Coastal survey crews ask us for a small autonomous underwater vehicle that they can launch by hand from an open boat. We are a marine instrument maker with a small machine shop and our own electronics bench.

1. Volume and cost: 20 a year. Aim for a build cost of €12,000 each, without the customer's sensor.
2. Transport: it must fit a crate 1.7 m long and 450 mm square inside.
3. Handling: at most 28 kg ready to launch, carried and recovered by hand.
4. Water: sea water to 50 m, with a pressure test at 1.5 times that. Use and storage from -5 to 45 °C.
5. Range: six hours on one charge at a cruise of at least 1.3 m/s. Recharging happens overnight on board, without opening any dry space.
6. Payload: a customer's sensor of up to 2 kg and half a litre, kept dry, with power and data. The vehicle must trim the same with or without it.
7. Control: it must change depth and course with its hull level and without rolling, so that a sensor keeps looking straight down. It must know its height over the bottom.
8. Safety in the water: it must float up by itself when it stops or loses power, and report a leak early.
9. Safety on deck: a crew member must be able to stop everything that moves, at once and by hand, without radio or software. Fingers and lines must be kept off the propeller.
10. At the surface: radio contact and a satellite fix, with nothing tall that catches a line.
11. Service: one fitter with hand tools must be able to reach the battery and electronics. Joints must not go together the wrong way round.
12. Our limits: there is no money for hard moulds at this volume, and two fitters do all the assembly.

**Design reasoning**

**What the sea and the crew ask**

Fifty metres is 0.5 MPa, and the test is 0.75 MPa. I size the drives for 1.5 m/s, to have margin over 1.3. There the water's dynamic pressure is 0.5 × 1,025 × 1.5² = 1,150 Pa. A 180 mm body with fins, handle and guard, at an assumed drag coefficient of 0.6, drags 1,150 × 0.0254 × 0.6 = 18 N.

The rough cases are on deck. The vehicle hangs from a hand at 243 N, or somebody sets it down on a fin.

**Seven fins, because the hull must stay level**

Tail fins alone change depth by pitching the hull, which need 7 forbids. A tunnel thruster could push sideways, but it takes dry length and draws power all the time against the buoyancy. So there are fins at both ends, 810 mm apart.

Four bow fins in an X push up, down and sideways. Each has 0.0092 m², so at 25 degrees, 1.5 m/s and a force coefficient of 1 it gives 10.6 N. Together they push with 4 × 10.6 × cos 45° = 30 N. The buoyancy to be held down is about 5 N. Three tail fins are enough for pitch, yaw and roll, and a fourth would only add a drive.

An upright fore edge would hold a line that drifts against it. At an assumed friction of 0.5, a line slides off an edge that leans back more than 27 degrees, so the tail fins lean 30. The bow fins lean only 9. At 30, the aft corner of a lower one's tip would stand 83 mm behind the shaft instead of 38, and the fin turned to 25 degrees would reach 13.5 mm further down towards the deck.

**The fin drives set the diameter**

Ready-made underwater actuators, at an assumed €1,000 or more each, would take over half the cost aim. I use standard digital servos inside the dry hull instead, and seal only the fin shafts.

A tail fin is 102.5 mm long, with a mean chord of 105. At the same coefficient it feels 12.4 N. If that acts at half chord, which the lean puts 29 mm behind the shaft on average, the torque is 0.36 N m. A bow fin's is 0.15. I allow 0.15 for the seals, to be measured, which makes 0.51 at most. The servo gives 0.65 N m lasting and 2 at stall. Two 20 mm arms and a ball link turn the shaft one to one. The controller stops at 25 degrees and steel pins at 30.

Four servos stand round the axis, their inner faces 11.3 mm from it, so neighbouring corners clear each other by nearly 2 mm. Their mounts lie at 38 mm, the arms at 55.4, and the cartridges with bushes and seals run from 59 to 90. That makes a 180 mm hull.

**A smaller dry tube under flooded fairings**

A dry tube of the full 180 mm is the obvious middle body. It would displace about 2.9 litres more than a 152.4 mm tube with its fairings, and need 3 kg more to sink. That takes 24.8 kg to 27.8 and uses up the limit. It also leaves no room outside for ballast or antenna leads.

So the middle tube is 152.4 mm with a 4 mm wall. As a long tube it buckles at E/(4(1−ν²)) × (t/r)³ = 19,400 × (4/74.2)³ = 3 MPa, four times the test. The 7 mm bulkhead plate sees 1.24 × 0.75 × (69/7)² = 90 MPa if its rim gives no hold. A port in the middle can at most double that, to 180, against about 240 for 6061-T6. Each bulkhead rests on a step in its housing, so its screws carry no depth load.

Every hull joint has two O-rings. The bores are 0.8 mm wider a side at the screw holes, so the rings pass them uncut.

**A motor that can drown alone**

A motor in the main hull would save a housing, but its worn shaft seal would flood the electronics. I put it in a pod behind a closed bulkhead. The flooded pod takes in about a quarter of a litre, less than the estimated reserve of 0.47 kg, so the vehicle still floats.

The thrust power is 18 × 1.5 = 27 W. With an assumed propeller efficiency of 55 per cent the shaft needs 49 W, or 0.21 N m at 2,200 rpm. The 150 W motor gives 0.6 N m lasting, so it drives directly, without a reducer. The fore 608 bearing takes 18 N of thrust and 25 N of sea pressure on the shaft end. Two lip seals run on a hard-chromed track with grease between them.

The 88 mm propeller turns inside a ring of 96 mm bore.

**Energy, payload and trim**

With 82 per cent for motor and driver, propulsion takes 60 W, and I allow 10 W for the rest, without a payload. The 450 Wh pack then lasts 450/70 = 6.4 hours at 1.5 m/s.

Battery and payload hang under a folded aluminium tray, with the boards on top. Without a payload, a 2 kg brass block fills its place. The battery slides almost 20 mm each way, which moves the centre of mass by 2.5 × 20/24.8 = 2 mm. With the estimated 11 mm between the centres of mass and buoyancy, that trims 10 degrees. Six stainless weights on a keel rail keep the mass low. A foam block in the tail cone makes up for the pod's weight.

**Shapes without moulds**

- Housings, bulkheads and the pod are turned 6061, the mounts and formers milled, the carriers laser-cut.
- The four fairings are vacuum-formed ASA over simple raised tools. They are fixed aft and slotted forward, because ASA grows more than aluminium.
- Nose, hatch and tail cone are printed in tough resin and painted.
- Fins, handle, guard and propeller are sintered PA12. This asks for sockets with play, and for a metal sleeve where the propeller's nut clamps.

**Wires, stop and signals**

Each servo has its own converter and lead. One 37-pin plug frees the whole bow, with eight pins spare for the payload, and keyed connectors in the tail bulkhead free the motor. Five leak probes watch the low points. An altimeter looks down through a window in the nose.

Pulling a magnet key out of the top opens a reed switch, which cuts motor and servos without software. Both antennas are potted into the handle's bar, so there is no mast. The handle's fore leg is almost upright, so a ramp ahead of it leans back 35 degrees and lifts a line over the bar.

**Putting it together and opening it**

Formers are bonded to the tube first, once the handle has been tried on them with its ramp ahead. Drives go into their housings, the pod onto the tail bulkhead, and the tray onto the tail housing. Tail and tray then slide into the tube as one, and the bow plugs in last. Ballast, handle and fairings follow, then nose, cone, guard, propeller and fins. The screws of each hull joint are unevenly spaced, so its parts fit at one angle only. With one pattern at both ends the tube could still go in end for end, so one screw at its aft end stands 10 degrees off. One of the pod's four stands 15 degrees off, and the handle's aft pair is 5 mm closer together than its fore pair, so neither goes on turned round. That leaves the points of the handle's aft screws only 0.3 mm from the tube, so these two are measured first, and none over 10 mm long goes in.

**Check against the brief**

1. Cost: not costed. Standard servos, stock metal and mould-free shapes serve it. Every process suits 20 a year.
2. Crate: met, 1,505 mm long against 1,700, and 402 mm from tip to tip of the bow fins against 450.
3. Mass: met by estimate, 24.8 kg against 28. On recovery the 3 kg of water under the fairings make it 27.8, and what nose and cone hold takes it past 28 until they have drained. Larger drain holes must be worked out. The handle's pull is to be tested, with that water in. The vehicle hangs nose down, by an estimated 14 degrees from the handle's middle.
4. Depth: met by calculation for tube and bulkheads, and for the housings, whose 4 mm wall buckles at 19,400 × (4/88)³ = 1.8 MPa even as a long tube. The pod has the same wall at a third of the radius. Still to be tested for the seals. Temperature: to be tested. The pack charges only above 0 °C, so the buyer must say whether it can stand in the warm on colder nights.
5. Speed and six hours: to be tested. Recharging: met above 0 °C, 20.5 Ah at 5 A is about four hours, through a hatch in the nose.
6. Payload: met for 2 kg in a clear block of about 74 × 52 × 150 mm, or 0.58 litre, within a bay of about 1.5 litres. The trim stays the same only if the sensor's centre of mass lies where the brass block's does. If it is 20 mm fore or aft, the vehicle's moves 2 × 20/24.8 = 1.6 mm, which takes 2 × 20/2.5 = 16 mm of the battery's slide. Whether the vehicle's own trim leaves that much must still be checked. A lighter sensor must be made up to 2 kg with brass. Power and data: provided, by a 2 A socket and a serial port. At 1.3 m/s propulsion takes 60 × (1.3/1.5)³ = 39 W, so six hours leave 450/6 − 39 − 10 = 26 W for the sensor, not the socket's 44. The buyer must say what it draws. The bay has no view out, so a sensor that looks down needs its head in the nose, on the spare port in the bow bulkhead, and a window under it.
7. Level control: to be tested. Eleven millimetres of righting lever is little, so the fins must work against roll. Height over the bottom: the altimeter gives it, to be tested through its window.
8. Floating up: to be tested in a tank. The reserve is under 2 per cent and there is no drop weight, so a flooded main hull sinks. In fresh water the estimated 24.65 litres carry less than 24.8 kg, so weights must come off. The probes tell the autopilot of a leak at once, but the crew hears of it only at the surface. So at the first wet probe the autopilot breaks off, drives up and radios, to be tested in the tank as well.
9. Hand stop: provided, to be tested. Guard: missed in part. The ring covers the blade tips, but a finger or a thin line can still reach the blades from astern or between the struts. Grilles ahead of and behind the blades must keep both out, to be proved with a test finger and a thin line. They cost thrust, so speed and running time must be measured with them fitted. How narrow their gaps must be and how far they must stand off the blades has still to be worked out against that loss.
10. Radio and fix: to be tested. The antennas stand only about 45 mm above the water. There is no mast, and the fore edges of handle and rudder lean back beyond the 27 degrees at which a line should slide off, to be tested with one. Missed for the upper bow fins, which can still catch a line. A shape that sheds it and reaches no lower on deck has still to be worked out, and the fins' push and torque with it. From the side or from astern a line can still get under the handle's bar, so it needs a flap that closes the opening until a hand pushes it in.
11. Service: time to be tested. One-way joints: met for housings, tube, bulkheads, motor pod and handle, by the spacing of their screws. The two handle formers could be swapped, which trying on the handle shows before they are bonded. Eighteen fairing screws come out before the tube screws can be reached.
12. No hard moulds: met, if the six ballast weights are investment-cast from printed patterns. The two fitters' hours are not yet counted.

One weak spot remains on deck. The whole weight, if it bears square on a bow fin's tip, is 243 N × 0.11 m = 27 N m, and the shaft's root bends at 20. It bends outside the seals. On the tip's aft corner, 38 mm behind the shaft, the same weight would also twist the fin against a stop pin with 9 N m, and can bend it. A tail fin's aft corner stands 98 mm behind its shaft, which makes 24 N m. So two chocks go with each vehicle, and it must be set down on them. They are 80 mm high, because a lower bow fin turned to its stop reaches 67 mm below the belly.

The model that follows doesn't have the grilles, line-shedding bow fins, handle flap, sensor window, larger drain holes or chocks yet, and all six hold up its release. The autopilot's climb after a leak holds up the first dive until it is proved.

design.py (build123d, millimetres) builds the pieces and their assembly, and ends with product, the parts list, where each made piece names the folder of its shop programs. Its other words: bodies: what moves as one, the first standing still; joins: how the copies of a body hold; joints: a tree, each at 0 in the pose drawn; holds_by: the pair that keeps a setting, or hand, or load; loops: pins that close a linkage; cables: drawn only; order: each copy with the way it comes from, and how far; show: about six seconds of the product at work; comes_out: pulls right out; in_place: wound, tied or threaded where it sits; carries: the load of its use; yearly: how many are made in a year; spec: the ratings, loads, sizes and flows of such a product; drives: what moves each axis; tools: tool points with their payload; balances: it walks, flies, swims or balances. Part 1 of 4:

FILE: design.py
"""Small torpedo-shaped AUV: four bow fins, three tail fins and one guarded propeller on a dry aluminium hull under flooded fairings."""

import math
from functools import cache

from build123d import *


# ---- Hull lines. A station runs aft from the nose tip, a clock angle round the hull from the top.
HULL_R = 90
AXIS_HEIGHT = 145
NOSE_LENGTH = 180
BOW_STATION, TAIL_STATION = 220, 1030  # fin shafts
BOW_CLOCKS, TAIL_CLOCKS = (45, 135, 225, 315), (0, 120, 240)
SQUARE, DIAGONAL = (0, 90, 180, 270), (45, 135, 225, 315)
SHOULDER_STATION, SHOULDER_R, CONE_ANGLE = 1120, 200, 15
SKIN = 3.5  # wall of nose, cone and guard
SLIP = 0.2  # play a side where a printed piece slips on
VENT_D, FLOOD_D = 5, 10  # holes at the top and the bottom of nose and cone
NOSE_WALL, NOSE_SEAT = (SKIN + 0.2, 2 * SKIN), 164  # side, tip: the wall thickens towards the tip, which takes the bumps
HATCH_CLOCK, HATCH_STATION, HATCH, HATCH_CORNER, HATCH_GAP = 90, 118, (56, 84), 10, 0.3  # to starboard, over the charge socket
HATCH_RIM, HATCH_LEDGE, HATCH_OPENING, HATCH_SCREW_AT, HATCH_INSERT_AT = 3, 6, (50, 56), 35.5, 4.6
SONAR_WINDOW = 54  # polyurethane, cast flush under the altimeter

# ---- Screws, ports and seals
CLEAR = {3: 3.4, 4: 4.5, 5: 5.5}
PITCH = {3: 0.5, 4: 0.7, 5: 0.8, 6: 1}
CORE = {3: 2.5, 4: 3.3, 5: 4.2, 6: 5}
HEAD = 2.24  # ISO 10642 head over its thread
WAVE_T = 0.5  # wave washer, pressed flat
SINK = 0.2  # countersunk heads lie this far under the face
PORT_D, PORT_PITCH, PORT_SEAT = 10, 1, 20  # M10 x 1 ports for penetrators, sensors, plugs and antennas
HULL_GLAND = (4.8, 2.8)  # for 3.5 cord: width, depth
RELIEF = 0.8  # a hull bore is so much wider at its screw holes, and the O-rings pass them untouched
MOUTH = [(RELIEF + 0.3, 0), (RELIEF, 0.3), (RELIEF, 11), (0, 14)]  # over the bore's radius, depth
LAND = [(0, 11.3), (RELIEF, 10.5)]  # the spigot's step in that mouth
POD_CORD, POD_GLAND = 2, (2.7, 1.6)
FACE_CORD, FACE_GLAND = 1.5, (2, 1.15)
SPIGOT_PLAY, HULL_PLAY = 0.03, 0.08  # a side: pilots H8/f7, hull spigots H8/e8
TUBE_SCREW_CLOCKS, PLUG_CLOCKS, COVER_CLOCKS = (25, 90, 150, 210, 270, 335), (0, 100, 180, 260), (35, 135, 225, 325)  # uneven, so each joint goes together one way only
TAIL_SCREW_CLOCKS, POD_CLOCKS = (25, 90, 150, 210, 260, 335), (45, 135, 225, 300)  # one screw off the pattern: the tube can't go in end for end, nor the pod on turned round
DOWEL_D, DOWEL_LENGTH, DOWEL_IN, DOWEL_HOLE, DOWEL_TIGHT, DOWEL_FREE = 4, 10, 6, 8, 3.98, 4.03  # pressed so far into one piece, a slip fit in the other

# ---- Fins: root chord, tip chord, leading edge ahead of the shaft at root and tip, radius of the tip
BOW_FIN = (111, 57, 37, 19, 201)
TAIL_FIN = (120, 90, 52, -8, 194)  # the fore edge leans back 30 degrees, to shed a line
FIN_ROOT, FIN_THICK, FIN_EDGE = HULL_R + 1.5, 0.13, 0.8
FIN_RANGE, FIN_STOP, ELEVATOR = 25, 30, 5
FIN_POSE = (0, 0, 0, 0, 0, ELEVATOR, -ELEVATOR)
FIN_SCREW_R = 123  # cross screw, near the shaft's end where it bends least

# ---- Fin drive, measured out from the hull's axis
SHAFT_D, ROOT_D, JOURNAL_D, FIN_PLAY = 8, 10, 12, 0.02  # the fin shaft's ends, its root in the fin, and its sealed middle; play a side
STUB_R, ROOT_R, JOURNAL_R = SHAFT_D / 2 - FIN_PLAY, ROOT_D / 2 - FIN_PLAY, JOURNAL_D / 2 - FIN_PLAY  # a knock bends the root, outside the seals, at 0.6 of what the journal bears
FIN_SHAFT_IN, JOURNAL_IN, ROOT_OUT, FIN_SHAFT_OUT, COLLAR_D = 47, 55.7, 114, 131, 15
FIN_FLAT, MOTOR_FLAT = 3, 3.5  # from the shaft's axis
CLIP_AT, CLIP_T, CLIP_GROOVE = 57.55, 1, (1.1, 11.5)  # DIN 471 12 x 1; groove: width, diameter
CARTRIDGE_SEAT, CARTRIDGE_TOP, CARTRIDGE_END = 86, 89, 60
CARTRIDGE_FLANGE, CARTRIDGE_THREAD, CARTRIDGE_PITCH, CARTRIDGE_NECK, CARTRIDGE_BODY, CARTRIDGE_BORE = 30, 22, 1, 8, 20, 12.3
CARTRIDGE_RECESS, CARTRIDGE_LAND, CARTRIDGE_RELIEF = 30.6, 1.1, (1.6, 0.8)  # the land carries the O-ring; relief behind the thread: width, depth
CARTRIDGE_PLAIN = CARTRIDGE_LAND + CARTRIDGE_RELIEF[0]
SPANNER_HOLES, SPANNER_D, SPANNER_DEPTH = 25, 2.5, 1.5
BUSH_D, BUSH_LENGTH, BUSH_FLANGE, BUSH_T = 14, 9, 20, 1
BUSH_PRESS, BUSH_BORE = 0.06, 12.13  # as sold: its seat closes the bore to 12.07, which leaves the journal 0.11 of play, and 0.08 soaked and warm
SHAFT_RING, RING_GLAND, RING_AT = (12, 2), (2.7, 15.2), (77, 72)  # shaft rings: width, diameter; middles
ARM, CRANK_HUB, CRANK_WIDE, CRANK_TAIL, CRANK_T, CRANK_BLEND, CRANK_MOUTH = 20, 16, 9, 16, 8, 3.5, 9
CRANK_PILOT, CRANK_LENGTH, PILOT_POCKET = 12, 22.9, (12.8, 6)  # the crank stands in this pocket of the mount until the shaft enters it: diameter, depth
SERVO_OFFSET, SERVO_SEAT, ARM_TOP, BALL_HEIGHT, BALL_D = 45, 38, 55.4, 6, 6.4
SERVO_CASE, SERVO_EARS, SERVO_EAR_T, SERVO_UP, SERVO_DOWN, SERVO_AXIS = (40.4, 20), 54.5, 2.5, 10, 26.7, 10.1
SERVO_MIDDLE = SERVO_AXIS - SERVO_CASE[0] / 2
SERVO_HOLES = [(x, SERVO_MIDDLE + y) for y in (-24.75, 24.75) for x in (-5, 5)]  # standard servo, 49.5 x 10
MOUNT_WIDE, MOUNT_T, MOUNT_FRONT, MOUNT_WINDOW, MOUNT_CORNER, MOUNT_SCREW_X, MOUNT_TAP = 32, 9, -20, (21, 41.4), 2.5, 9, 8.5
LEAD_NOTCH, LEAD_NOTCH_D = (0, SERVO_OFFSET + SERVO_MIDDLE + MOUNT_WINDOW[1] / 2), 5
MOUNT_SCREW_R = SERVO_SEAT - MOUNT_T / 2
PIN_D, PIN_HOLE, PIN_LENGTH, PIN_LEVER = 6, 5.98, 24, 15
PIN_AT = Vector(PIN_LEVER, -(CRANK_WIDE + PIN_D) / 2).rotate(Axis.Z, -FIN_STOP)
STOP_PINS = [(side * PIN_AT.X, PIN_AT.Y) for side in (1, -1)]
CARRIER_D, CARRIER_T, CARRIER_EYE, CARRIER_SCREW_R, CABLE_HOLE, CABLE_HOLE_R = 124, 4.76, 40, 55.5, 18, 39
CARRIER_DOWEL_CLOCKS, DOWEL_SLOT = (75, -75), (6, 4.1)  # a hole and a slot
CARRIER_TAB, SUMP_R = (16, 77), 73  # the tab holds a leak probe low in the housing: width, reach
GROMMET_LIP, TAIL_GROMMET_CLOCK = 1.5, 180
BOW_GAPS, TAIL_GAPS = SQUARE, (60, 180, 300)  # clock angles between the drives

# ---- Housings: z runs from the fin shafts towards the tube
LIP_END, LIP_R, SKIN_START, HOUSING_END = -55, 86, -40, 90
PLUG_R, PLUG_END, BAND_R, BAND_END, ROOM_R, ROOM_START = 81, -22, 79, 15, 86, 22
LEDGE, LEDGE_T, LEDGE_R = 81, 6, 50
SEAL_R, SPIGOT_LENGTH, SPIGOT_BORE_R = 73, 33, 63
SPIGOT_END = HOUSING_END + SPIGOT_LENGTH
SPIGOT_GLANDS = (HOUSING_END + 16, HOUSING_END + 24)
TUBE_SCREW_AT, RADIAL_TAP = 8, 7
LIP_SCREW_AT = 7.5
PRY_CLOCKS, PRY_NOTCH, PRY_HOLE, PRY_HOLE_AT = (60, 240), (9.5, 9), (5, 5), 5  # pins through the lip's notches lever the bulkhead out by these holes: width, depth
MOUNT_END = LEDGE - CARRIER_T
HOUSING_LIP = [(LIP_R - 0.5, LIP_END), (LIP_R, LIP_END + 0.5), (LIP_R, SKIN_START), (HULL_R - 0.3, SKIN_START), (HULL_R, SKIN_START + 0.3)]
HOUSING_SPIGOT = [(SEAL_R - 0.6, SPIGOT_END), (SEAL_R - HULL_PLAY, SPIGOT_END - 2), *[(SEAL_R - HULL_PLAY + r, HOUSING_END + z) for r, z in (*LAND, (RELIEF, 0))], (HULL_R - 0.3, HOUSING_END), (HULL_R, HOUSING_END - 0.3)]
HOUSING_BORE = [*[(PLUG_R + r, LIP_END + z) for r, z in MOUTH], (PLUG_R, PLUG_END), (BAND_R, PLUG_END)]
HOUSING_ROOM = [*HOUSING_BORE, (BAND_R, BAND_END), (ROOM_R, ROOM_START), (ROOM_R, LEDGE), (LEDGE_R, LEDGE)]
HOUSING_THROAT = [(SPIGOT_BORE_R + 0.5, SPIGOT_END), (SPIGOT_BORE_R, SPIGOT_END - 0.5), (SPIGOT_BORE_R, LEDGE + LEDGE_T), (LEDGE_R, LEDGE + LEDGE_T)]

# ---- Bulkheads: z runs from the wet face inwards
BULKHEAD_LENGTH, WEB, BULKHEAD_GLANDS, RIM_HOLE_R, RIM_TAP = PLUG_END - LIP_END, 7, (16.5, 24.5), 75.5, 7.5
BULKHEAD_TAP, DIMPLE = 7.2, (5, 2)  # dimples clear the cover screws' tips: diameter, depth
BULKHEAD_RIM = [(PLUG_R - 0.6, BULKHEAD_LENGTH), (PLUG_R - HULL_PLAY, BULKHEAD_LENGTH - 2), *[(PLUG_R - HULL_PLAY + r, z) for r, z in (*LAND, (RELIEF, 0.5), (RELIEF - 0.5, 0))]]
BULKHEAD_DISH = [(75.5, BULKHEAD_LENGTH), (75, BULKHEAD_LENGTH - 0.5), (75, 17), (70.5, 12.5), (70.5, WEB + 1.5), (69, WEB)]
BOW_PORTS = {"socket": (55, 0), "vent": (36, 26), "depth": (0, CABLE_HOLE_R), "relief": (-36, 40), "altimeter": (-CABLE_HOLE_R, 0), "payload": (0, 0)}
BRACKET_CLOCKS, ANODE_CLOCK = (155, 205), 200
PAD_R, PAD_T, BOSS_LENGTH, BOSS_GLAND, HAT_R = 47, 7, 9, -13, 20
TAIL_PORTS, CONNECTOR = {"phase": (11.5, 0), "hall": (-11.5, 0)}, (6, 9, 15, 32)  # head, thread, diameter and length with its plug
POD_PROBE_R, POD_PROBE_TAP = 22.5, 4
BOSS_END = -PAD_T - BOSS_LENGTH

# ---- Middle tube, formers and ballast
TUBE_R, TUBE_BORE_R, TUBE_SEAT, LEAD_IN = 76.2, 72.2, 35, 0.5  # the drawn bore leaves 0.8 a side to clean up at the seals
TUBE_START, TUBE_END = BOW_STATION + HOUSING_END, TAIL_STATION - HOUSING_END
TUBE_LENGTH = TUBE_END - TUBE_START
TUBE_MOUTH = [*[(SEAL_R + r, z) for r, z in MOUTH], (SEAL_R, TUBE_SEAT), (TUBE_BORE_R, TUBE_SEAT + 3)]
ANTENNA_SEAT = 75.5
FORMER_T, FORMER_BORE_R, FORMER_R, FORMER_PAD, FORMER_SIDE, FORMER_TOP = 12.7, 76.4, 80, 27, 104, 64
END_FORMERS, FORMER_BLEND = (335, 905), 3.5  # the aft one holds the key over the reed switch's tip
SPOT_CLOCKS, SPOT, SPOT_DEPTH, SPOT_SCREW = (90, 270), (1.5, 3.4), 1.7, 8  # cone points in bare spots on the tube place each former and bond it to the hull: drill, mouth
JACK_CLOCKS, JACK_R = (80, 260), 81.7  # M5 x 60 screws through an end former push the housing out of the tube
KEY_D, KEY_PLAY, KEY_LENGTH, KEY_SEAT, KEY_HEAD, KEY_VENT = 10, 0.05, 9.8, 86.5, (24, 2.8), (2, 78.5)  # head: diameter, height; vent: diameter, radius
KEY_RING, KEY_GLAND, KEY_GLAND_AT, MAGNET, MAGNET_POCKET = (7.5, 1.5), (2, 1.2), -3.2, (8, 5), (8.1, 5.5)  # N42, one pole towards the hull
RAIL_WIDE, RAIL_T, RAIL_SEAT, RAIL_PAD, RAIL_ENDS, RAIL_SINK = 25, 4.76, 81.24, 36, (316, 934), 0.8
WEIGHT_LENGTH, WEIGHT_WIDE, WEIGHT_IN, WEIGHT_OUT, WEIGHT_SCREWS = 73, 69, 76.8, 86.3, 40
WEIGHT_STATIONS = (420, 502, 584, 679, 767, 860)
KEEL_ANODE, KEEL_ANODE_STATION, KEEL_ANODE_SCREWS = (50, 36, 4.5), 362, 20
BELLY_SCREWS = (322, 461, 543, 723, 806, 928)

# ---- Fairings
FAIRING_T, FAIRING_GAP = 3, 0.5
GROWTH, SLOT_WIDE = 1.5, 4.8  # each fairing is fixed at its aft screws and moves so far each way in slots at the others, for 40 degrees of warmth or cold
FAIRING_START, FAIRING_LENGTH = TUBE_START + GROWTH, TUBE_LENGTH - GROWTH - FAIRING_GAP
FAIRING_IN = HULL_R - FAIRING_T
CREASE_CLOCK, CREASE_R, FADE_FROM = 42, 6, 440
LIP_DEEP, LIP_FADED = 71.5, 78.5  # height of the side fairing's rim, before and after the crease fades
KEEL_HALF, KEEL_RIM, KEEL_DRAFT, KEEL_CORNER = 42, 70.5, 4, 8
SIDE_RIM = KEEL_HALF + FAIRING_GAP
SKID = RAIL_SEAT + RAIL_T + FAIRING_T  # flat along the belly
SIDE_SCREWS, TOP_SCREWS = (65, 115), (-15, 15)
KEY_WELL, KEY_WELL_AHEAD, KEY_WELL_LENGTH = 26, 19, 60  # room for two fingers round the key
FORMER_SCREWS = [*[side * clock for side in (1, -1) for clock in SIDE_SCREWS], *TOP_SCREWS]

# ---- Handle
HANDLE_STATION, HANDLE_SECTION, HANDLE_BAR, HANDLE_FOOT, HANDLE_KNEE, HANDLE_BEND = 723, (28, 18), 129, 69, 63, 21
PLINTH, PLINTH_T, PLINTH_CORNER = (54, 206), 5, 10
HANDLE_SCREWS = [(side * x, y) for x, y in ((19.5, -92), (17, 92)) for side in (-1, 1)]  # closer together aft, so the handle goes on one way only
HANDLE_RAMP, HANDLE_RAMP_T = [(-100, 4), (-68, 4), (-52, 53), (-68, 50)], 6  # lifts a line over the bar: from the handle's middle, height over the formers
ANTENNA_AT, ANTENNA_SOCKET = 130, (4, 7)  # beyond the plinth's ends, in the open while the top fairing is off: hexagon, thread
ANTENNA_NOSE, ANTENNA_RING, ANTENNA_ELBOW, ANTENNA_BOOT = (7, 7), (14, 2.5), (9, 4), (3.6, 12)  # the plug: diameter and length of each
COAX_D, COAX_BEND, COAX_CHANNEL, COAX_GROOVE = 2.5, 8, 6, (4, 3)  # a channel up each leg, and an open groove under the plinth: width, depth
COAX_FOOT, COAX_LEVEL = 67, FORMER_R + COAX_GROOVE[1] / 2
COAX_BIGHT = (31, 111, 77)  # the slack by which a plug is lifted out lies on the tube, under the top fairing: aside, from the handle's middle, height
ANTENNA_POCKET, ANTENNA_FLOOR, COAX_HEIGHT = (14, 84), 130, 132.5  # in the top of the bar, 45 over the water when afloat
ANTENNAS = {"receiver": (-28, 12, 12, 6), "radio": (18, 7, 34, 5)}  # middle, width, length, height
COAX_WAY = [(COAX_FOOT, FORMER_R - 1), (HANDLE_KNEE, COAX_HEIGHT), (ANTENNA_POCKET[1] / 2 - 2, COAX_HEIGHT)]  # from the handle's middle, height
HANDLE_FORMERS = sorted({HANDLE_STATION + y for _, y in HANDLE_SCREWS})

# ---- Motor pod
POD_START = TAIL_STATION - LIP_END + PAD_T
CAN_R, CAN_BORE_R, CAN_DEPTH, CAN_WALL, CAN_LENGTH, FLANGE_T, CAN_SCREW_R = 32, 28, 150, 6, 164, 6, 39.5
MOTOR_D, MOTOR_LENGTH, MOTOR_PILOT, MOTOR_SCREW_R, MOTOR_SHAFT = 50, 62, 14, 12.5, 26  # four M3 on a 25 circle
MOTOR_BOSS, DRAIN_D, DRAIN_R = (31, 1.5), 5, 14.5  # what weeps past the shaft seals drains under the motor's boss to the pod's leak probe
NECK_START = POD_START + CAN_LENGTH
NECK_R, NECK_LENGTH, NECK_PILOT_R, NECK_PILOT, NECK_GLAND, NECK_SCREW_R, CHAMBER_R, CHAMBER_END, NECK_BORE_R = 22, 84, 18, 7.5, -5.2, 26.5, 13, 31, 9
BEARING_R, BEARING_W, FORE_BEARING, END_PLAY = 11, 7, 35, 0.25  # 608
CAP_START = NECK_START + NECK_LENGTH
CAP_PILOT, CAP_R, CAP_LENGTH, CAP_SCREW_R, CAP_SEAT, CAP_BORE_R, SEAL_W = 4, 14.5, 28, 18, 6, 8.5, 7
LANTERN_R, LANTERN_W = 10.9, 4  # keeps the seals apart for their grease
SEAL_CLIP_AT, SEAL_CLIP_GROOVE = CAP_SEAT + 2 * SEAL_W + LANTERN_W + 0.1, (1.1, 23)  # DIN 472 22 x 1; groove: width, diameter
AFT_BEARING = NECK_LENGTH - CAP_PILOT - END_PLAY - BEARING_W
COUPLING_START, COUPLING_D, COUPLING_LENGTH, COUPLING_SCREW = NECK_START - 2, 20, 30, 6
ACCESS_AT, ACCESS_SEAT = COUPLING_START + COUPLING_LENGTH - COUPLING_SCREW - NECK_START, 20
SHAFT_START, SHAFT_MIDDLE_R, SHAFT_FLAT, SHAFT_PLAIN, SHAFT_END = NECK_START + 14, 5.75, 15, 1463, 1490
SHAFT_R, SEAT_R, SEAT_LENGTH = 3.99, 4.004, BEARING_W + 0.5  # ground last of all, chrome included: the bearings slide up to their seats, which are m5
SEAL_TRACK, CHROME = (CAP_START + CAP_SEAT - 3, CAP_START + CAP_LENGTH), 0.05  # the lip seals run on hard chrome, 65 HRC, which is so thick and flush with the shaft
THREAD_R, SHAFT_TAPER = 3, 3  # the taper leads the seals on, and is the seat against which the nut draws the propeller's sleeve
CAN_OUTSIDE = [(CAN_R - 0.5, CAN_LENGTH), (CAN_R, CAN_LENGTH - 0.5), (CAN_R, FLANGE_T + 1), (CAN_R + 1, FLANGE_T), (PAD_R - 0.5, FLANGE_T), (PAD_R, FLANGE_T - 0.5)]
CAN_ROOM = [(CAN_BORE_R + 0.5, 0), (CAN_BORE_R, 1.8), (CAN_BORE_R, CAN_DEPTH), (MOTOR_PILOT / 2, CAN_DEPTH)]
CAN_SOCKET = [(NECK_PILOT_R + 0.4, CAN_LENGTH), (NECK_PILOT_R, CAN_LENGTH - 1.5), (NECK_PILOT_R, CAN_DEPTH + CAN_WALL), (MOTOR_PILOT / 2, CAN_DEPTH + CAN_WALL)]
NECK_FORE = [(NECK_PILOT_R - 0.5, -NECK_PILOT), (NECK_PILOT_R - SPIGOT_PLAY, 0.8 - NECK_PILOT), (NECK_PILOT_R - SPIGOT_PLAY, 0), (CAN_R - 0.5, 0), (CAN_R, 0.5)]
NECK_AFT = [(NECK_R - 0.5, NECK_LENGTH), (NECK_R, NECK_LENGTH - 0.5), (NECK_R, FLANGE_T), (CAN_R - 0.5, FLANGE_T), (CAN_R, FLANGE_T - 0.5)]
NECK_CHAMBER = [(CHAMBER_R + 0.5, -NECK_PILOT), (CHAMBER_R, 0.5 - NECK_PILOT), (CHAMBER_R, CHAMBER_END), (NECK_BORE_R, CHAMBER_END)]
NECK_SEATS = [(BEARING_R + FACE_GLAND[0], NECK_LENGTH), (BEARING_R + FACE_GLAND[0], NECK_LENGTH - FACE_GLAND[1]), (BEARING_R + 0.3, NECK_LENGTH - FACE_GLAND[1]), (BEARING_R, NECK_LENGTH - 2), (BEARING_R, FORE_BEARING), (NECK_BORE_R, FORE_BEARING)]
CAP_FORE = [(BEARING_R - 0.4, -CAP_PILOT), (BEARING_R - SPIGOT_PLAY, 0.4 - CAP_PILOT), (BEARING_R - SPIGOT_PLAY, 0), (NECK_R - 0.5, 0), (NECK_R, 0.5)]
CAP_AFT = [(CAP_R - 0.5, CAP_LENGTH), (CAP_R, CAP_LENGTH - 0.5), (CAP_R, FLANGE_T), (NECK_R - 0.5, FLANGE_T), (NECK_R, FLANGE_T - 0.5)]
CAP_ROOM = [(BEARING_R + 0.4, CAP_LENGTH), (BEARING_R, CAP_LENGTH - 1.2), (BEARING_R, CAP_SEAT), (CAP_BORE_R, CAP_SEAT)]
SHAFT_SHOULDERS = (NECK_START + FORE_BEARING + BEARING_W - SHAFT_START, NECK_START + AFT_BEARING - SHAFT_START)

# ---- Stern
CONE_START = TAIL_STATION - SKIN_START
GUARD_START, GUARD_END = 1290, 1419
GUARD_SEAT_R, GUARD_SEAT, GUARD_SCREW_AT, GUARD_SCREW_R, CONE_THROAT_R = 38, 12, 6, 41.8, 31
CONE_THROAT = GUARD_START - 18
FOAM_STATIONS, FOAM_R, FOAM_BORE_R = (1104, 1116, 1145, 1260), 84, 36  # it brings the centre of buoyancy aft to the handle; the sea passes between it and the pod
RING_STATION, RING_R, RING_SECTION = 1452, 54, (12, 20)
STRUT = [(28, 1318), (73, 1417), (73, 1465), (58, 1474), (53, 1457), (51, 1438), (37, 1408), (11, 1398)]  # radius, station
STRUT_T = 5
HUB_START, HUB_LENGTH, HUB_R = 1421, 47, 10
BLADE_STATION, BLADES = 1454, 4
BLADE = [(8, 12, 5.2, 52), (26, 17, 3.6, 38), (43, 23, 1.8, 27)]  # radius, chord, thickness, pitch angle; right-handed
SLEEVE_START, SLEEVE_LENGTH, SLEEVE_R, SLEEVE_BORES = 1442, 26.5, 6, (8.03, 6.6)  # it stands 0.5 out of the hub, so the nut's 3 N m clamp metal only
SLEEVE_FLATS, SLEEVE_SLOT = (9, 5.5), (3.2, 6.5)  # the flats turn the hub and their steps take its thrust: across, length; the slot's floor stays clear of the pin: width, depth
SLEEVE_END, SLEEVE_STEP = SLEEVE_START + SLEEVE_LENGTH, SLEEVE_LENGTH - SLEEVE_FLATS[1]
DRIVE_PIN_D, DRIVE_PIN_HOLE, DRIVE_PIN_STATION, DRIVE_PIN_LENGTH = 3, 3.03, SLEEVE_START + 4, 12  # a slip fit, shut in by the hub; it carries torque only
SPINNER_LENGTH, SPINNER_ROUND = 37, 7
SPINNER_POCKET, SPINNER_TAP, SPINNER_SCREW_AT = (13.5, 10), 24, 18  # a set screw locks it

# ---- Tray: heights are from the hull's axis
SHEET_T, BEND_R = 1.9, 2
DECK, DECK_HALF, SIDE_DROP, END_DROP, END_HALF = 2, 62, 20, 20, 56
DECK_TOP = DECK + SHEET_T
DISC_R, DISC_T, DISC_TOP, DISC_SCREWS = 71.2, 9.53, 58, ((45, -8), (-45, -8))
LOW_WINDOW, FORE_WINDOW, AFT_WINDOW, WINDOW_CORNER = (-35, 60, 26), (19, 88, 18), (28, 88, 38), 8  # height of the middle, width, height
DSUB_HEIGHT, DSUB_SCREWS, DSUB_PLAY = 42, 63.5, 0.35  # 37-pin D-sub, DIN 41652 shell size 4
DSUB_FLANGE, DSUB_NOSE, DSUB_BODY, DSUB_CORNER, DSUB_MATED, DSUB_BACK = (69.3, 12.5, 1), (54.8, 7.9), (57.7, 10.7), 2.6, 6, 16
TAIL_SPIGOT = TAIL_STATION - SPIGOT_END  # the aft disc is a flange on this face, and with two knees it holds the loaded tray out level, 15 N m, when that is drawn from the tube
AFT_DISC_T, AFT_RIM, AFT_PILOT_R, FLANGE_SCREW_R, FLANGE_CLOCKS = 7.94, 5.5, SPIGOT_BORE_R - 0.1, 66.6, (30, 75, 135, 225, 285, 330)
AFT_PILOT, KNEE_STATION = AFT_DISC_T - AFT_RIM, TAIL_SPIGOT - AFT_RIM
KNEE_X, KNEE_T, KNEE_LENGTH, KNEE_HEEL, KNEE_TOE, KNEE_CORNER = 52, 7.94, 140, (20, 36), 12, 3  # heel: length, depth
KNEE_DOWN, KNEE_AHEAD, KNEE_TAP = (6, 29), (18, 70, 128), 9  # screws from the aft disc, below the deck, and from the deck, ahead of the disc
KNEE_SCREWS = [(side * KNEE_X, DECK - down) for side in (1, -1) for down in KNEE_DOWN]
DECK_SCREWS = [(side * KNEE_X, KNEE_STATION - ahead) for side in (1, -1) for ahead in KNEE_AHEAD]
TRAY_START, TRAY_END = 361, KNEE_STATION - 1
REED_HEIGHT, REED_D, REED_LENGTH, REED_IN = 65, 8, 28, 4  # its tip lies under the key and clear of the spigot; the key's field runs along it at 3.4 to 5 mT, and 1.5 pull it in
PROBE, PROBE_HEIGHT = (12, 8, 3), -66
BATTERY, BATTERY_CORNER, BATTERY_STATION, BATTERY_HEIGHT = (75, 260, 56), 9, 575, -31
CRADLE_WALL, CRADLE_LENGTH, CRADLE_SCREW_X, TRIM_SLOT = 3, 24, 55, 44
CRADLE_STATIONS = [BATTERY_STATION + way * (BATTERY[1] / 2 + CRADLE_WALL - CRADLE_LENGTH / 2) for way in (-1, 1)]
TRIM_WEIGHT, TRIM_SCREWS, TRIM_STATION = (57.15, 74), 48, 790  # side of the square bar, length: 2 kg that stand in for the payload, in its bay of 1.5 litres behind the battery
PAYLOAD_NUTS = [(0, TRIM_STATION + way * TRIM_SCREWS / 2) for way in (-1, 1)]
CLINCH_NUTS = {3: (6.3, 1.5, 4.2), 5: (8.7, 2, 6.4)}  # body, height, shank
LEAD_HOLE = (34, 845, 20)
BOARD_T, STANDOFF, STANDOFF_D = 1.6, 10, 4.2
BOARD_LEVEL = DECK + STANDOFF
AUTOPILOT, AUTOPILOT_STATION = (100, 160), 580
AUTOPILOT_HOLES = [(x, y) for y in (-75, 0, 75) for x in (-45, 45)]
LEAK_SOCKETS = {"bow leak": (-43, -36), "fore leak": (-43, 14), "aft leak": (-43, 30), "tail leak": (-43, 46), "pod leak": (-43, 62)}
AUTOPILOT_SOCKETS = {"link": (14, 73), "inertial": (-27, -73), "receiver": (-43, -58), "radio": (27, -73), "service": (43, -58), "altimeter": (43, -17), "payload": (43, 42), "thermistor": (43, 58), "depth": (-43, -17), **LEAK_SOCKETS}
POWER, POWER_STATION = (100, 160), 746
MAIN_FUSE, FUSE_PEG = (35, 41), 2.4
POWER_HOLES = [(x, y) for y in (-75, 0, 75) for x in (-45, 45)]
POWER_SOCKETS = {"link": (20, -70), "battery": (35, 62), "charge": (41, -25), "payload": (42, -42), "motor": (12, 68), "reed": (-20, 68), "throttle": (-32, 68)}
SERVO_SOCKETS = [(-43, y) for y in (-64, -46, -28, -10, 11, 29, 47)]
MODULES = {"inertial": (0, 398, 40, 46, 16), "receiver": (-28, 452, 34, 40, 10), "radio": (28, 462, 34, 56, 14), "driver": (-8, 860, 50, 46, 18)}  # x, station, width, length, height
MODULE_EAR, MODULE_EAR_T = 5, 2.5
MODULE_SCREWS = [(x, y + way * (length / 2 + MODULE_EAR)) for x, y, _, length, _ in MODULES.values() for way in (-1, 1)]
STANDOFFS = [(x, AUTOPILOT_STATION + y) for x, y in AUTOPILOT_HOLES] + [(x, POWER_STATION + y) for x, y in POWER_HOLES]
ALTIMETER, ALTIMETER_AHEAD, ALTIMETER_SCREWS, ALTIMETER_EYE = (48, 42), 34, 32, 12
ALTIMETER_STATION = BOW_STATION + LIP_END - ALTIMETER_AHEAD
BRACKET_LEVEL, BRACKET_WIDE, BRACKET_REACH, BRACKET_DROP = -30, 76, 52, 44
BRACKET_R = BEND_R + SHEET_T

UP = (Align.CENTER, Align.CENTER, Align.MIN)
DOWN = (Align.CENTER, Align.CENTER, Align.MAX)


def polar(clock, r):
    return r * math.sin(math.radians(clock)), r * math.cos(math.radians(clock))


def radial(clock, r=0, z=0):
    """A place on a round piece: its z points outwards, its y along the piece's axis."""
    return Rot(0, 0, -clock) * Pos(0, r, z) * Rot(0, 0, 180) * Rot(90, 0, 0)


def cone_r(station):
    return HULL_R - (station - SHOULDER_STATION) * math.tan(math.radians(CONE_ANGLE))


def cone_inner_r(station):
    share = (station - SHOULDER_STATION) / (CONE_THROAT - SHOULDER_STATION)
    return (1 - share) * (LIP_R + SLIP) + share * (cone_r(CONE_THROAT) - SKIN)


def on_nose(clock, station):
    """A place on the nose's skin, square to it."""
    ahead = (NOSE_LENGTH - station) / NOSE_LENGTH
    wide = math.sqrt(1 - ahead**2)
    return radial(clock, HULL_R * wide, station) * Rot(math.degrees(math.atan2(HULL_R * ahead, NOSE_LENGTH * wide)), 0, 0)


def half_section(*points):
    """The outline (radius, z) of a turned piece."""
    with BuildSketch(Plane.XZ) as section:
        with BuildLine():
            Polyline(*points, close=True)
        make_face()
    return section.sketch


def gland(r, z, size):
    """An O-ring's groove from z on, in a spigot for a bore of radius r."""
    width, depth = size
    return half_section((r - depth, z), (r + 1, z), (r + 1, z + width), (r - depth, z + width))


def countersunk(d, depth, sink=SINK):
    CounterSinkHole(CLEAR[d] / 2, HEAD * d / 2 + sink, depth, 90)


def slotted(place):
    """A countersunk slot for M4, along the hull."""
    with BuildSketch(Plane(place * Rot(0, 180, 0))) as mouth:
        SlotCenterToCenter(2 * GROWTH, HEAD * 4, 90)
    with BuildSketch(Plane(place)) as slot:
        SlotCenterToCenter(2 * GROWTH, SLOT_WIDE, 90)
    extrude(mouth.sketch, HEAD * 2 - SLOT_WIDE / 2, taper=45, mode=Mode.SUBTRACT)
    extrude(slot.sketch, -FAIRING_T - 2, mode=Mode.SUBTRACT)


def drill_depth(d, tap):
    return round(tap + 2 * PITCH[d], 1)


def tapped(d, tap):
    """A blind thread, with the core hole and the drill's point under it."""
    r, deep = CORE[d] / 2, drill_depth(d, tap)
    hole = Solid.make_cylinder(d / 2, tap + 1, Plane.XY.offset(-tap)).fuse(Solid.make_cylinder(r, deep, Plane.XY.offset(-deep)), Solid.make_cone(0, r, 0.36 * r, Plane.XY.offset(-deep - 0.36 * r)))
    add(hole, mode=Mode.SUBTRACT)


# ---------------------------------------------------------------- outside


def nose_section(side=0, tip=0, end=NOSE_LENGTH):
    """The nose's ellipse, so far under the skin at the side and at the tip."""
    with BuildSketch(Plane.YZ) as section:
        with Locations((0, NOSE_LENGTH)):
            Ellipse(HULL_R - side, NOSE_LENGTH - tip)
        Rectangle(HULL_R, end, align=(Align.MIN, Align.MIN), mode=Mode.INTERSECT)
    return section.sketch


def hatch_outline(size, grow=0):
    with BuildSketch(Plane(radial(HATCH_CLOCK, HULL_R / 2, HATCH_STATION))) as outline:
        RectangleRounded(size[0] + 2 * grow, size[1] + 2 * grow, HATCH_CORNER + grow)
    return outline.sketch


def sonar_outline():
    with BuildSketch(Plane(radial(180, HULL_R / 2, ALTIMETER_STATION))) as outline:
        Circle(SONAR_WINDOW / 2)
    return outline.sketch


def nose_patch(outline):
    """What an outline cuts out of the nose's wall."""
    with BuildPart() as patch:
        revolve(nose_section(), Axis.Z)
        revolve(nose_section(*NOSE_WALL), Axis.Z, mode=Mode.SUBTRACT)
        extrude(outline, HULL_R, mode=Mode.INTERSECT)
    return patch.part


HATCH_SCREWS = [on_nose(HATCH_CLOCK, HATCH_STATION + way * HATCH_SCREW_AT) for way in (-1, 1)]


def make_nose_cap():
    with BuildPart() as ledge:
        extrude(hatch_outline(HATCH, HATCH_RIM), HULL_R)
        revolve(nose_section(*[wall + HATCH_LEDGE for wall in NOSE_WALL]), Axis.Z, mode=Mode.SUBTRACT)
    with BuildPart() as room:
        revolve(nose_section(*NOSE_WALL, NOSE_SEAT), Axis.Z)
        add(ledge.part, mode=Mode.SUBTRACT)
    with BuildPart() as recess:
        extrude(hatch_outline(HATCH), HULL_R)
        revolve(nose_section(*NOSE_WALL), Axis.Z, mode=Mode.SUBTRACT)
    with BuildPart() as nose:
        revolve(nose_section(), Axis.Z)
        add([room.part, recess.part], mode=Mode.SUBTRACT)
        with Locations((0, 0, NOSE_SEAT)):
            Cylinder(LIP_R + SLIP, NOSE_LENGTH, align=UP, mode=Mode.SUBTRACT)
        for outline in (hatch_outline(HATCH_OPENING), sonar_outline()):
            extrude(outline, HULL_R, mode=Mode.SUBTRACT)
        with Locations(*HATCH_SCREWS):
            Hole(2.05, 14)  # for bonded inserts
        with Locations(*[radial(clock, HULL_R - 0.1, BOW_STATION + LIP_END + LIP_SCREW_AT) for clock in COVER_CLOCKS]):
            countersunk(4, 6)
        for clock, hole in ((0, VENT_D), (160, FLOOD_D)):
            with Locations(radial(clock, HULL_R, NOSE_SEAT - 8)):
                Hole(hole / 2, 8)
    return nose.part


def make_hatch():
    blank = nose_patch(hatch_outline(HATCH, -HATCH_GAP))
    with BuildPart() as hatch:
        add(blank)
        with Locations(*HATCH_SCREWS):
            countersunk(3, 6)
    return hatch.part


def make_sonar_window():
    return nose_patch(sonar_outline())


def make_tail_cone():
    shoulder, end, seat = SHOULDER_STATION - CONE_START, GUARD_START - CONE_START, SKIN_START - LIP_END + 1
    throat = CONE_THROAT - CONE_START
    with BuildPart() as cone:
        with BuildSketch(Plane.XZ):
            with BuildLine():
                FilletPolyline((HULL_R, 0), (HULL_R, shoulder), (cone_r(GUARD_START), end), radius=SHOULDER_R)
                Polyline((cone_r(GUARD_START), end), (GUARD_SEAT_R, end), (GUARD_SEAT_R, end + GUARD_SEAT - 1), (GUARD_SEAT_R - 0.6, end + GUARD_SEAT), (CONE_THROAT_R, end + GUARD_SEAT), (CONE_THROAT_R, end), (cone_inner_r(CONE_THROAT), throat))
                FilletPolyline((cone_inner_r(CONE_THROAT), throat), (LIP_R + SLIP, shoulder), (LIP_R + SLIP, 0), radius=SHOULDER_R - SKIN)
                Line((LIP_R + SLIP, 0), (HULL_R, 0))
            make_face()
        revolve(axis=Axis.Z)
        with Locations(*[radial(clock, HULL_R, LIP_SCREW_AT) for clock in COVER_CLOCKS]):
            countersunk(4, 6)
        with Locations(*[radial(clock, GUARD_SEAT_R, end + GUARD_SCREW_AT) for clock in DIAGONAL]):
            Hole(2.05, 5.5)  # for bonded inserts
        for clock, hole in ((15, VENT_D), (-ANODE_CLOCK, FLOOD_D)):  # the lower one washes the anode
            with Locations(radial(clock, HULL_R, seat + 7)):
                Hole(hole / 2, 8)
    return cone.part


FOAM_OUTSIDE = [(FOAM_R if k < 2 else cone_inner_r(station) - SLIP, station - FOAM_STATIONS[0]) for k, station in enumerate(FOAM_STATIONS)]
FOAM_LENGTH = FOAM_OUTSIDE[-1][1]


def make_buoyancy_block():
    with BuildPart() as block:
        revolve(half_section((FOAM_BORE_R, 0), *FOAM_OUTSIDE, (FOAM_BORE_R, FOAM_LENGTH)), Axis.Z)
    return block.part


def make_guard():
    length, seat = GUARD_END - GUARD_START, GUARD_SEAT + 0.5
    mouth = SHAFT_D / 2 + 1  # it catches the shaft when the propeller is knocked
    with BuildPart() as guard:
        with BuildSketch(Plane.XZ.offset(-STRUT_T / 2)) as outline:
            with BuildLine():
                Polyline(*[(r, station - GUARD_START) for r, station in STRUT], close=True)
            make_face()
            fillet(outline.vertices(), 4)
        extrude(amount=STRUT_T, dir=(0, -1, 0))
        chamfer(guard.edges().group_by(Axis.Y)[0] + guard.edges().group_by(Axis.Y)[-1], 0.35 * STRUT_T)
        strut = guard.part
        with PolarLocations(0, len(SQUARE)):
            add(strut)
        revolve(half_section((0, 0), (cone_r(GUARD_START), 0), (cone_r(GUARD_END), length), (0, length)), Axis.Z)
        with BuildSketch(Plane.XZ):
            with Locations((RING_R, RING_STATION - GUARD_START)):
                Ellipse(RING_SECTION[0] / 2, RING_SECTION[1] / 2)
        revolve(axis=Axis.Z)
        room = half_section((0, 0), (GUARD_SEAT_R + SLIP, 0), (GUARD_SEAT_R + SLIP, seat), (cone_r(GUARD_START + seat) - SKIN, seat), (mouth, length - SKIN), (mouth, length), (0, length))
        revolve(room, Axis.Z, mode=Mode.SUBTRACT)
        with Locations(*[radial(clock, GUARD_SCREW_R, GUARD_SCREW_AT) for clock in DIAGONAL]):
            countersunk(3, 6, 0)
    return guard.part


def foil_half(u, chord):
    """Half the thickness of the fins' NACA section, at the fraction u of its chord."""
    return 5 * FIN_THICK * chord * (0.2969 * u**0.5 - 0.126 * u - 0.3516 * u**2 + 0.2843 * u**3 - 0.1036 * u**4) + FIN_EDGE / 2 * u


def foil(r, chord, ahead, aft):
    steps = [(1 - math.cos(math.pi * k / 10)) / 2 for k in range(11)]
    side = [(foil_half(u, chord), aft * (u * chord - ahead)) for u in steps]
    with BuildSketch(Plane.XY.offset(r - FIN_ROOT)) as section:
        with BuildLine():
            skin = Spline(*[(-x, y) for x, y in side[:0:-1]], *side)
            Line(skin @ 1, skin @ 0)
        make_face()
    return section.sketch


def fin_screw_place(sizes):
    root, tip, root_ahead, tip_ahead, tip_r = sizes
    share = (FIN_SCREW_R - FIN_ROOT) / (tip_r - FIN_ROOT)
    chord, ahead = root + share * (tip - root), root_ahead + share * (tip_ahead - root_ahead)
    return Pos(round(foil_half(ahead / chord, chord), 1), 0, FIN_SCREW_R - FIN_ROOT) * Rot(0, 90, 0)


def fin(sizes, aft):
    root, tip, root_ahead, tip_ahead, tip_r = sizes
    with BuildPart() as blade:
        loft([foil(FIN_ROOT, root, root_ahead, aft), foil(tip_r, tip, tip_ahead, aft)], ruled=True)
        Cylinder(ROOT_R + SLIP, ROOT_OUT - FIN_ROOT + 0.5, align=UP, mode=Mode.SUBTRACT)  # socket for the shaft
        with BuildSketch():  # the cross screw draws the shaft's flat against this one
            Circle(STUB_R + SLIP)
            with Locations((FIN_FLAT + 0.05, 0)):
                Rectangle(SHAFT_D, 2 * SHAFT_D, align=(Align.MIN, Align.CENTER), mode=Mode.SUBTRACT)
        extrude(amount=FIN_SHAFT_OUT - FIN_ROOT + 1, mode=Mode.SUBTRACT)
        with Locations(fin_screw_place(sizes)):
            countersunk(3, 5)
    return blade.part


def make_bow_fin():
    return fin(BOW_FIN, 1)


def make_tail_fin():
    return fin(TAIL_FIN, -1)


def handle_loop():
    foot, bar = PLINTH_T - 2, HANDLE_BAR - FORMER_R
    with BuildPart() as loop:
        with BuildLine(Plane.YZ) as middle:
            FilletPolyline((-HANDLE_FOOT, foot), (-HANDLE_KNEE, bar), (HANDLE_KNEE, bar), (HANDLE_FOOT, foot), radius=HANDLE_BEND)
        with BuildSketch(Plane(middle.line @ 0, x_dir=(1, 0, 0), z_dir=middle.line % 0)):
            Ellipse(HANDLE_SECTION[0] / 2, HANDLE_SECTION[1] / 2)
        sweep()
    return loop.part


def antenna_pocket():
    with BuildSketch(Plane.XY.offset(ANTENNA_FLOOR - FORMER_R)) as pocket:
        RectangleRounded(*ANTENNA_POCKET, 3)
    return pocket.sketch


def coax_groove(side):
    """From the channel in a leg, round a bend and over the former to the plinth's end."""
    depth, end = COAX_GROOVE[1], PLINTH[1] / 2
    radius = COAX_BEND - depth / 2
    with BuildSketch(Plane.YZ) as groove:
        with Locations((side * (COAX_FOOT + end) / 2, 0)):
            Rectangle(end - COAX_FOOT, depth, align=(Align.CENTER, Align.MIN))
        with Locations((side * (COAX_FOOT + COAX_BEND / 2), 0)):
            Rectangle(COAX_BEND, depth + radius, align=(Align.CENTER, Align.MIN))
        with Locations((side * (COAX_FOOT + COAX_BEND), depth + radius)):
            Circle(radius, mode=Mode.SUBTRACT)
    return groove.sketch


def make_handle():
    loop = handle_loop()
    with BuildPart() as handle:
        add(loop)
        with BuildSketch():
            RectangleRounded(*PLINTH, PLINTH_CORNER)
        extrude(amount=PLINTH_T)
        with BuildSketch(Plane.YZ):
            Polygon(*HANDLE_RAMP, align=None)
        extrude(amount=HANDLE_RAMP_T / 2, both=True)
        extrude(antenna_pocket(), HANDLE_SECTION[1], mode=Mode.SUBTRACT)
        for side in (-1, 1):
            extrude(coax_groove(side), COAX_GROOVE[0] / 2, both=True, mode=Mode.SUBTRACT)
            with BuildLine(Plane.YZ) as channel:
                FilletPolyline(*[(side * y, z - FORMER_R) for y, z in COAX_WAY], radius=HANDLE_BEND)
            with BuildSketch(Plane(channel.line @ 0, x_dir=(1, 0, 0), z_dir=channel.line % 0)):
                Circle(COAX_CHANNEL / 2)
            sweep(mode=Mode.SUBTRACT)
        with Locations(*[(x, y, PLINTH_T) for x, y in HANDLE_SCREWS]):
            countersunk(5, PLINTH_T, 0)
    return handle.part


def make_antenna_potting():
    loop = handle_loop()
    with BuildPart() as potting:
        add(loop)
        extrude(antenna_pocket(), HANDLE_SECTION[1], mode=Mode.INTERSECT)
        for y, *size in ANTENNAS.values():
            with Locations((0, y, ANTENNA_FLOOR - FORMER_R)):
                Box(*size, align=UP, mode=Mode.SUBTRACT)
            with Locations(Pos(0, y, COAX_HEIGHT - FORMER_R) * Rot(math.copysign(90, -y), 0, 0)):
                Cylinder(COAX_D / 2, ANTENNA_POCKET[1] / 2, align=UP, mode=Mode.SUBTRACT)
    return potting.part


def make_propeller():
    with BuildPart() as propeller:
        for k in range(BLADES):
            for r, chord, thick, angle in BLADE:
                with BuildSketch(Plane(radial(360 / BLADES * k, r, BLADE_STATION - HUB_START))):
                    Ellipse(chord / 2, thick / 2, rotation=angle)
            loft()
        Cylinder(HUB_R, HUB_LENGTH, align=UP)
        bore, step = SLEEVE_R + SLIP, SLEEVE_START + SLEEVE_STEP - HUB_START
        revolve(half_section((0, 0), (bore + 1, 0), (bore, 1), (bore, step), (0, step)), Axis.Z, mode=Mode.SUBTRACT)  # seat for the sleeve
        with BuildSketch():
            Circle(bore)
            Rectangle(2 * HUB_R, SLEEVE_FLATS[0] + 2 * SLIP, mode=Mode.INTERSECT)
        extrude(amount=HUB_LENGTH, mode=Mode.SUBTRACT)
    return propeller.part


def on_taper(d):
    """Where in the sleeve the shaft's taper has this diameter."""
    return d / 2, SHAFT_PLAIN - SLEEVE_START - SHAFT_TAPER * (d / 2 - THREAD_R) / (SHAFT_R - THREAD_R)


SLEEVE_ROOM = [(SLEEVE_BORES[0] / 2 + 0.3, 0), (SLEEVE_BORES[0] / 2, 0.5), *map(on_taper, SLEEVE_BORES)]


def make_propeller_sleeve():
    with BuildPart() as sleeve:
        revolve(half_section(*SLEEVE_ROOM, (SLEEVE_BORES[1] / 2, SLEEVE_LENGTH), (SLEEVE_R, SLEEVE_LENGTH), (SLEEVE_R, 0)), Axis.Z)
        Box(3 * SLEEVE_R, *SLEEVE_SLOT, align=UP, mode=Mode.SUBTRACT)
        with Locations(*[(0, side * (SLEEVE_FLATS[0] + SLEEVE_R) / 2, SLEEVE_STEP) for side in (1, -1)]):
            Box(2 * SLEEVE_R, SLEEVE_R, SLEEVE_FLATS[1], align=UP, mode=Mode.SUBTRACT)
    return sleeve.part

def make_spinner():
    with BuildPart() as spinner:
        Cylinder(HUB_R, SPINNER_LENGTH, align=UP)
        fillet(spinner.edges().group_by(Axis.Z)[-1], SPINNER_ROUND)
        with Locations(Rot(180, 0, 0)):
            Hole(SPINNER_POCKET[0] / 2, SPINNER_POCKET[1])
            tapped(6, SPINNER_TAP)
        with Locations(radial(90, HUB_R, SPINNER_SCREW_AT)):
            Hole(1.5, HUB_R)
    return spinner.part


def side_outline(z, lip, inset, rim=SIDE_RIM):
    """What a side fairing encloses: the hull's circle between the creases, and lips that turn in from them."""
    crease = Vector(*polar(CREASE_CLOCK, HULL_R))
    slope = (lip - crease.Y) / (crease.X - SIDE_RIM)
    height = lambda x: crease.Y + slope * (crease.X - x) - inset * math.hypot(1, slope)
    with BuildSketch(Plane.XY.offset(z)) as outline:
        with Locations(Rot(0, 0, 180)):
            Circle(HULL_R - inset)
        Polygon((rim, -height(rim)), (HULL_R + 1, -height(HULL_R + 1)), (HULL_R + 1, height(HULL_R + 1)), (rim, height(rim)), align=None, mode=Mode.INTERSECT)
        fillet(outline.vertices().group_by(Axis.X)[-1], CREASE_R - inset)
    return outline.sketch


SIDE_ROWS = ((0, LIP_DEEP), (FADE_FROM, LIP_DEEP), (FAIRING_LENGTH, LIP_FADED))


def former_screws(clocks):
    """Slots over the fore former and holes over the aft one."""
    fore, aft = [[radial(clock, HULL_R, station - FAIRING_START) for clock in clocks] for station in END_FORMERS]
    for place in fore:
        slotted(place)
    for place in aft:
        with Locations(place):
            countersunk(4, 5, 0)


def make_side_fairing():
    with BuildPart() as fairing:
        loft([side_outline(z, lip, 0) - side_outline(z, lip, FAIRING_T) for z, lip in SIDE_ROWS], ruled=True)
        former_screws(SIDE_SCREWS)
    return fairing.part


def keel_outline(inset, crown=HULL_R):
    """What the belly or top fairing encloses."""
    half, rise = KEEL_HALF - inset, HULL_R + 1 - KEEL_RIM
    lean = rise * math.tan(math.radians(KEEL_DRAFT))
    with BuildSketch() as outline:
        Circle(HULL_R - inset)
        Polygon((-half, KEEL_RIM), (half, KEEL_RIM), (half - lean, KEEL_RIM + rise), (lean - half, KEEL_RIM + rise), align=None, mode=Mode.INTERSECT)
        fillet(outline.vertices().group_by(Axis.Y)[-1], KEEL_CORNER - inset)
        if crown < HULL_R:
            with Locations((0, crown - inset)):
                Rectangle(2 * half, rise, align=(Align.CENTER, Align.MIN), mode=Mode.SUBTRACT)
    return outline.sketch


def make_belly_fairing():
    with BuildPart() as fairing:
        extrude(keel_outline(0, SKID) - keel_outline(FAIRING_T, SKID), FAIRING_LENGTH, dir=(0, 0, 1))
        for station in BELLY_SCREWS[:-1]:
            slotted(radial(0, SKID, station - FAIRING_START))
        with Locations(radial(0, SKID, BELLY_SCREWS[-1] - FAIRING_START)):
            countersunk(4, 5, 0)
    return fairing.part


def plinth_window():
    with BuildSketch(Plane(radial(0, HULL_R + 1, HANDLE_STATION - FAIRING_START))) as window:
        RectangleRounded(PLINTH[0] + 2 * FAIRING_GAP, PLINTH[1] + 2 * GROWTH, PLINTH_CORNER + FAIRING_GAP)
    return window.sketch


def key_well():
    with BuildSketch(Plane(radial(0, HULL_R + 1, END_FORMERS[1] - KEY_WELL_AHEAD - FAIRING_START))) as well:
        SlotCenterPoint((0, KEY_WELL_LENGTH / 2), (0, 0), KEY_WELL)
    return well.sketch


def make_top_fairing():
    with BuildPart() as fairing:
        extrude(keel_outline(0) - keel_outline(FAIRING_T), FAIRING_LENGTH, dir=(0, 0, 1))
        for opening in (plinth_window(), key_well()):
            extrude(opening, -12, mode=Mode.SUBTRACT)
        former_screws(TOP_SCREWS)
    return fairing.part


# ---------------------------------------------------------------- pressure hull


CARRIER_DOWELS = [polar(clock, CARRIER_SCREW_R) for clock in CARRIER_DOWEL_CLOCKS]


def housing(fins, gaps, tube_screws):
    with BuildPart() as body:
        revolve(half_section(*HOUSING_LIP, *HOUSING_SPIGOT[::-1], *HOUSING_THROAT, *HOUSING_ROOM[::-1]), Axis.Z)
        for z in SPIGOT_GLANDS:
            revolve(gland(SEAL_R, z, HULL_GLAND), Axis.Z, mode=Mode.SUBTRACT)
        with Locations(*[radial(clock, CARTRIDGE_SEAT) for clock in fins]):  # cartridge ports, M22 x 1
            Cylinder(CARTRIDGE_RECESS / 2, 6, align=UP, mode=Mode.SUBTRACT)
            CounterBoreHole(CARTRIDGE_THREAD / 2, CARTRIDGE_THREAD / 2 + FACE_GLAND[0], FACE_GLAND[1], 10)
        with Locations(*[radial(clock, SEAL_R + RELIEF, HOUSING_END + TUBE_SCREW_AT) for clock in tube_screws]):
            tapped(4, RADIAL_TAP)
        with Locations(*[radial(clock, LIP_R, LIP_END + LIP_SCREW_AT) for clock in PLUG_CLOCKS]):
            countersunk(4, 7)
        with Locations(*[radial(clock, LIP_R + 1, LIP_END + LIP_SCREW_AT) for clock in COVER_CLOCKS]):
            Hole(2, 8)
        with Locations(*[(*polar(clock, CARRIER_SCREW_R), LEDGE + LEDGE_T) for clock in gaps]):
            Hole(CLEAR[4] / 2, LEDGE_T)
        with Locations(*[(x, y, LEDGE + LEDGE_T) for x, y in CARRIER_DOWELS]):
            Hole(DOWEL_TIGHT / 2, LEDGE_T)
        with Locations(*[radial(clock, LIP_R, LIP_END) for clock in PRY_CLOCKS]):
            Box(PRY_NOTCH[0], 2 * PRY_NOTCH[1], 2 * (LIP_R - PLUG_R), mode=Mode.SUBTRACT)
    return body.part


def make_bow_housing():
    return housing(BOW_CLOCKS, BOW_GAPS, TUBE_SCREW_CLOCKS)


FLANGE_THREADS = [Pos(*polar(clock, FLANGE_SCREW_R), SPIGOT_END) for clock in FLANGE_CLOCKS]


def make_tail_housing():
    blank = housing(TAIL_CLOCKS, TAIL_GAPS, [-clock for clock in TAIL_SCREW_CLOCKS])  # it faces the other way
    with BuildPart() as body:
        add(blank)
        with Locations(*FLANGE_THREADS):
            tapped(3, RIM_TAP)
    return body.part


def bulkhead(section):
    with BuildPart() as plug:
        revolve(section, Axis.Z)
        for z in BULKHEAD_GLANDS:
            revolve(gland(PLUG_R, z, HULL_GLAND), Axis.Z, mode=Mode.SUBTRACT)
        with Locations(*[radial(clock, PLUG_R + RELIEF, LIP_SCREW_AT) for clock in PLUG_CLOCKS]):
            tapped(4, BULKHEAD_TAP)
        with Locations(*[radial(clock, PLUG_R + RELIEF, LIP_SCREW_AT) for clock in COVER_CLOCKS]):
            Hole(DIMPLE[0] / 2, DIMPLE[1])
        with Locations(*[radial(clock, PLUG_R + RELIEF, PRY_HOLE_AT) for clock in PRY_CLOCKS]):
            Hole(PRY_HOLE[0] / 2, PRY_HOLE[1])
    return plug.part


def make_bow_bulkhead():
    blank = bulkhead(half_section(*BULKHEAD_RIM, (0, 0), (0, WEB), *BULKHEAD_DISH[::-1]))
    with BuildPart() as plug:
        add(blank)
        with Locations(*[(x, y, WEB) for x, y in BOW_PORTS.values()]):
            Hole(PORT_D / 2, WEB)
        with Locations(*[Pos(*polar(clock, RIM_HOLE_R)) * Rot(180, 0, 0) for clock in BRACKET_CLOCKS]):
            tapped(4, RIM_TAP)
    return plug.part


TAIL_BOSS = [(CAN_BORE_R - 0.5, BOSS_END), (CAN_BORE_R - SPIGOT_PLAY, BOSS_END + 1), (CAN_BORE_R - SPIGOT_PLAY, -PAD_T), (PAD_R - 0.5, -PAD_T), (PAD_R, 0.5 - PAD_T), (PAD_R, 0)]


def make_tail_bulkhead():
    blank = bulkhead(half_section(*BULKHEAD_RIM, *TAIL_BOSS[::-1], (0, BOSS_END), (0, BOSS_END + WEB), (HAT_R, BOSS_END + WEB), (HAT_R, WEB), *BULKHEAD_DISH[::-1]))
    with BuildPart() as plug:
        add(blank)
        revolve(gland(CAN_BORE_R, BOSS_GLAND, POD_GLAND), Axis.Z, mode=Mode.SUBTRACT)
        with Locations(*[(x, y, BOSS_END + WEB) for x, y in TAIL_PORTS.values()]):
            Hole(PORT_D / 2, WEB)
        with Locations(Pos(0, -POD_PROBE_R, BOSS_END) * Rot(180, 0, 0)):
            tapped(3, POD_PROBE_TAP)
        with Locations(*[Pos(*polar(-clock, CAN_SCREW_R), -PAD_T) * Rot(180, 0, 0) for clock in POD_CLOCKS]):
            tapped(4, RIM_TAP)
        with Locations(Pos(*polar(ANODE_CLOCK, RIM_HOLE_R)) * Rot(180, 0, 0)):
            tapped(5, RIM_TAP)
    return plug.part


ANTENNA_STATIONS = (HANDLE_STATION - ANTENNA_AT, HANDLE_STATION + ANTENNA_AT)
TUBE_SCREW_STATIONS = (TUBE_START + TUBE_SCREW_AT, TUBE_END - TUBE_SCREW_AT)
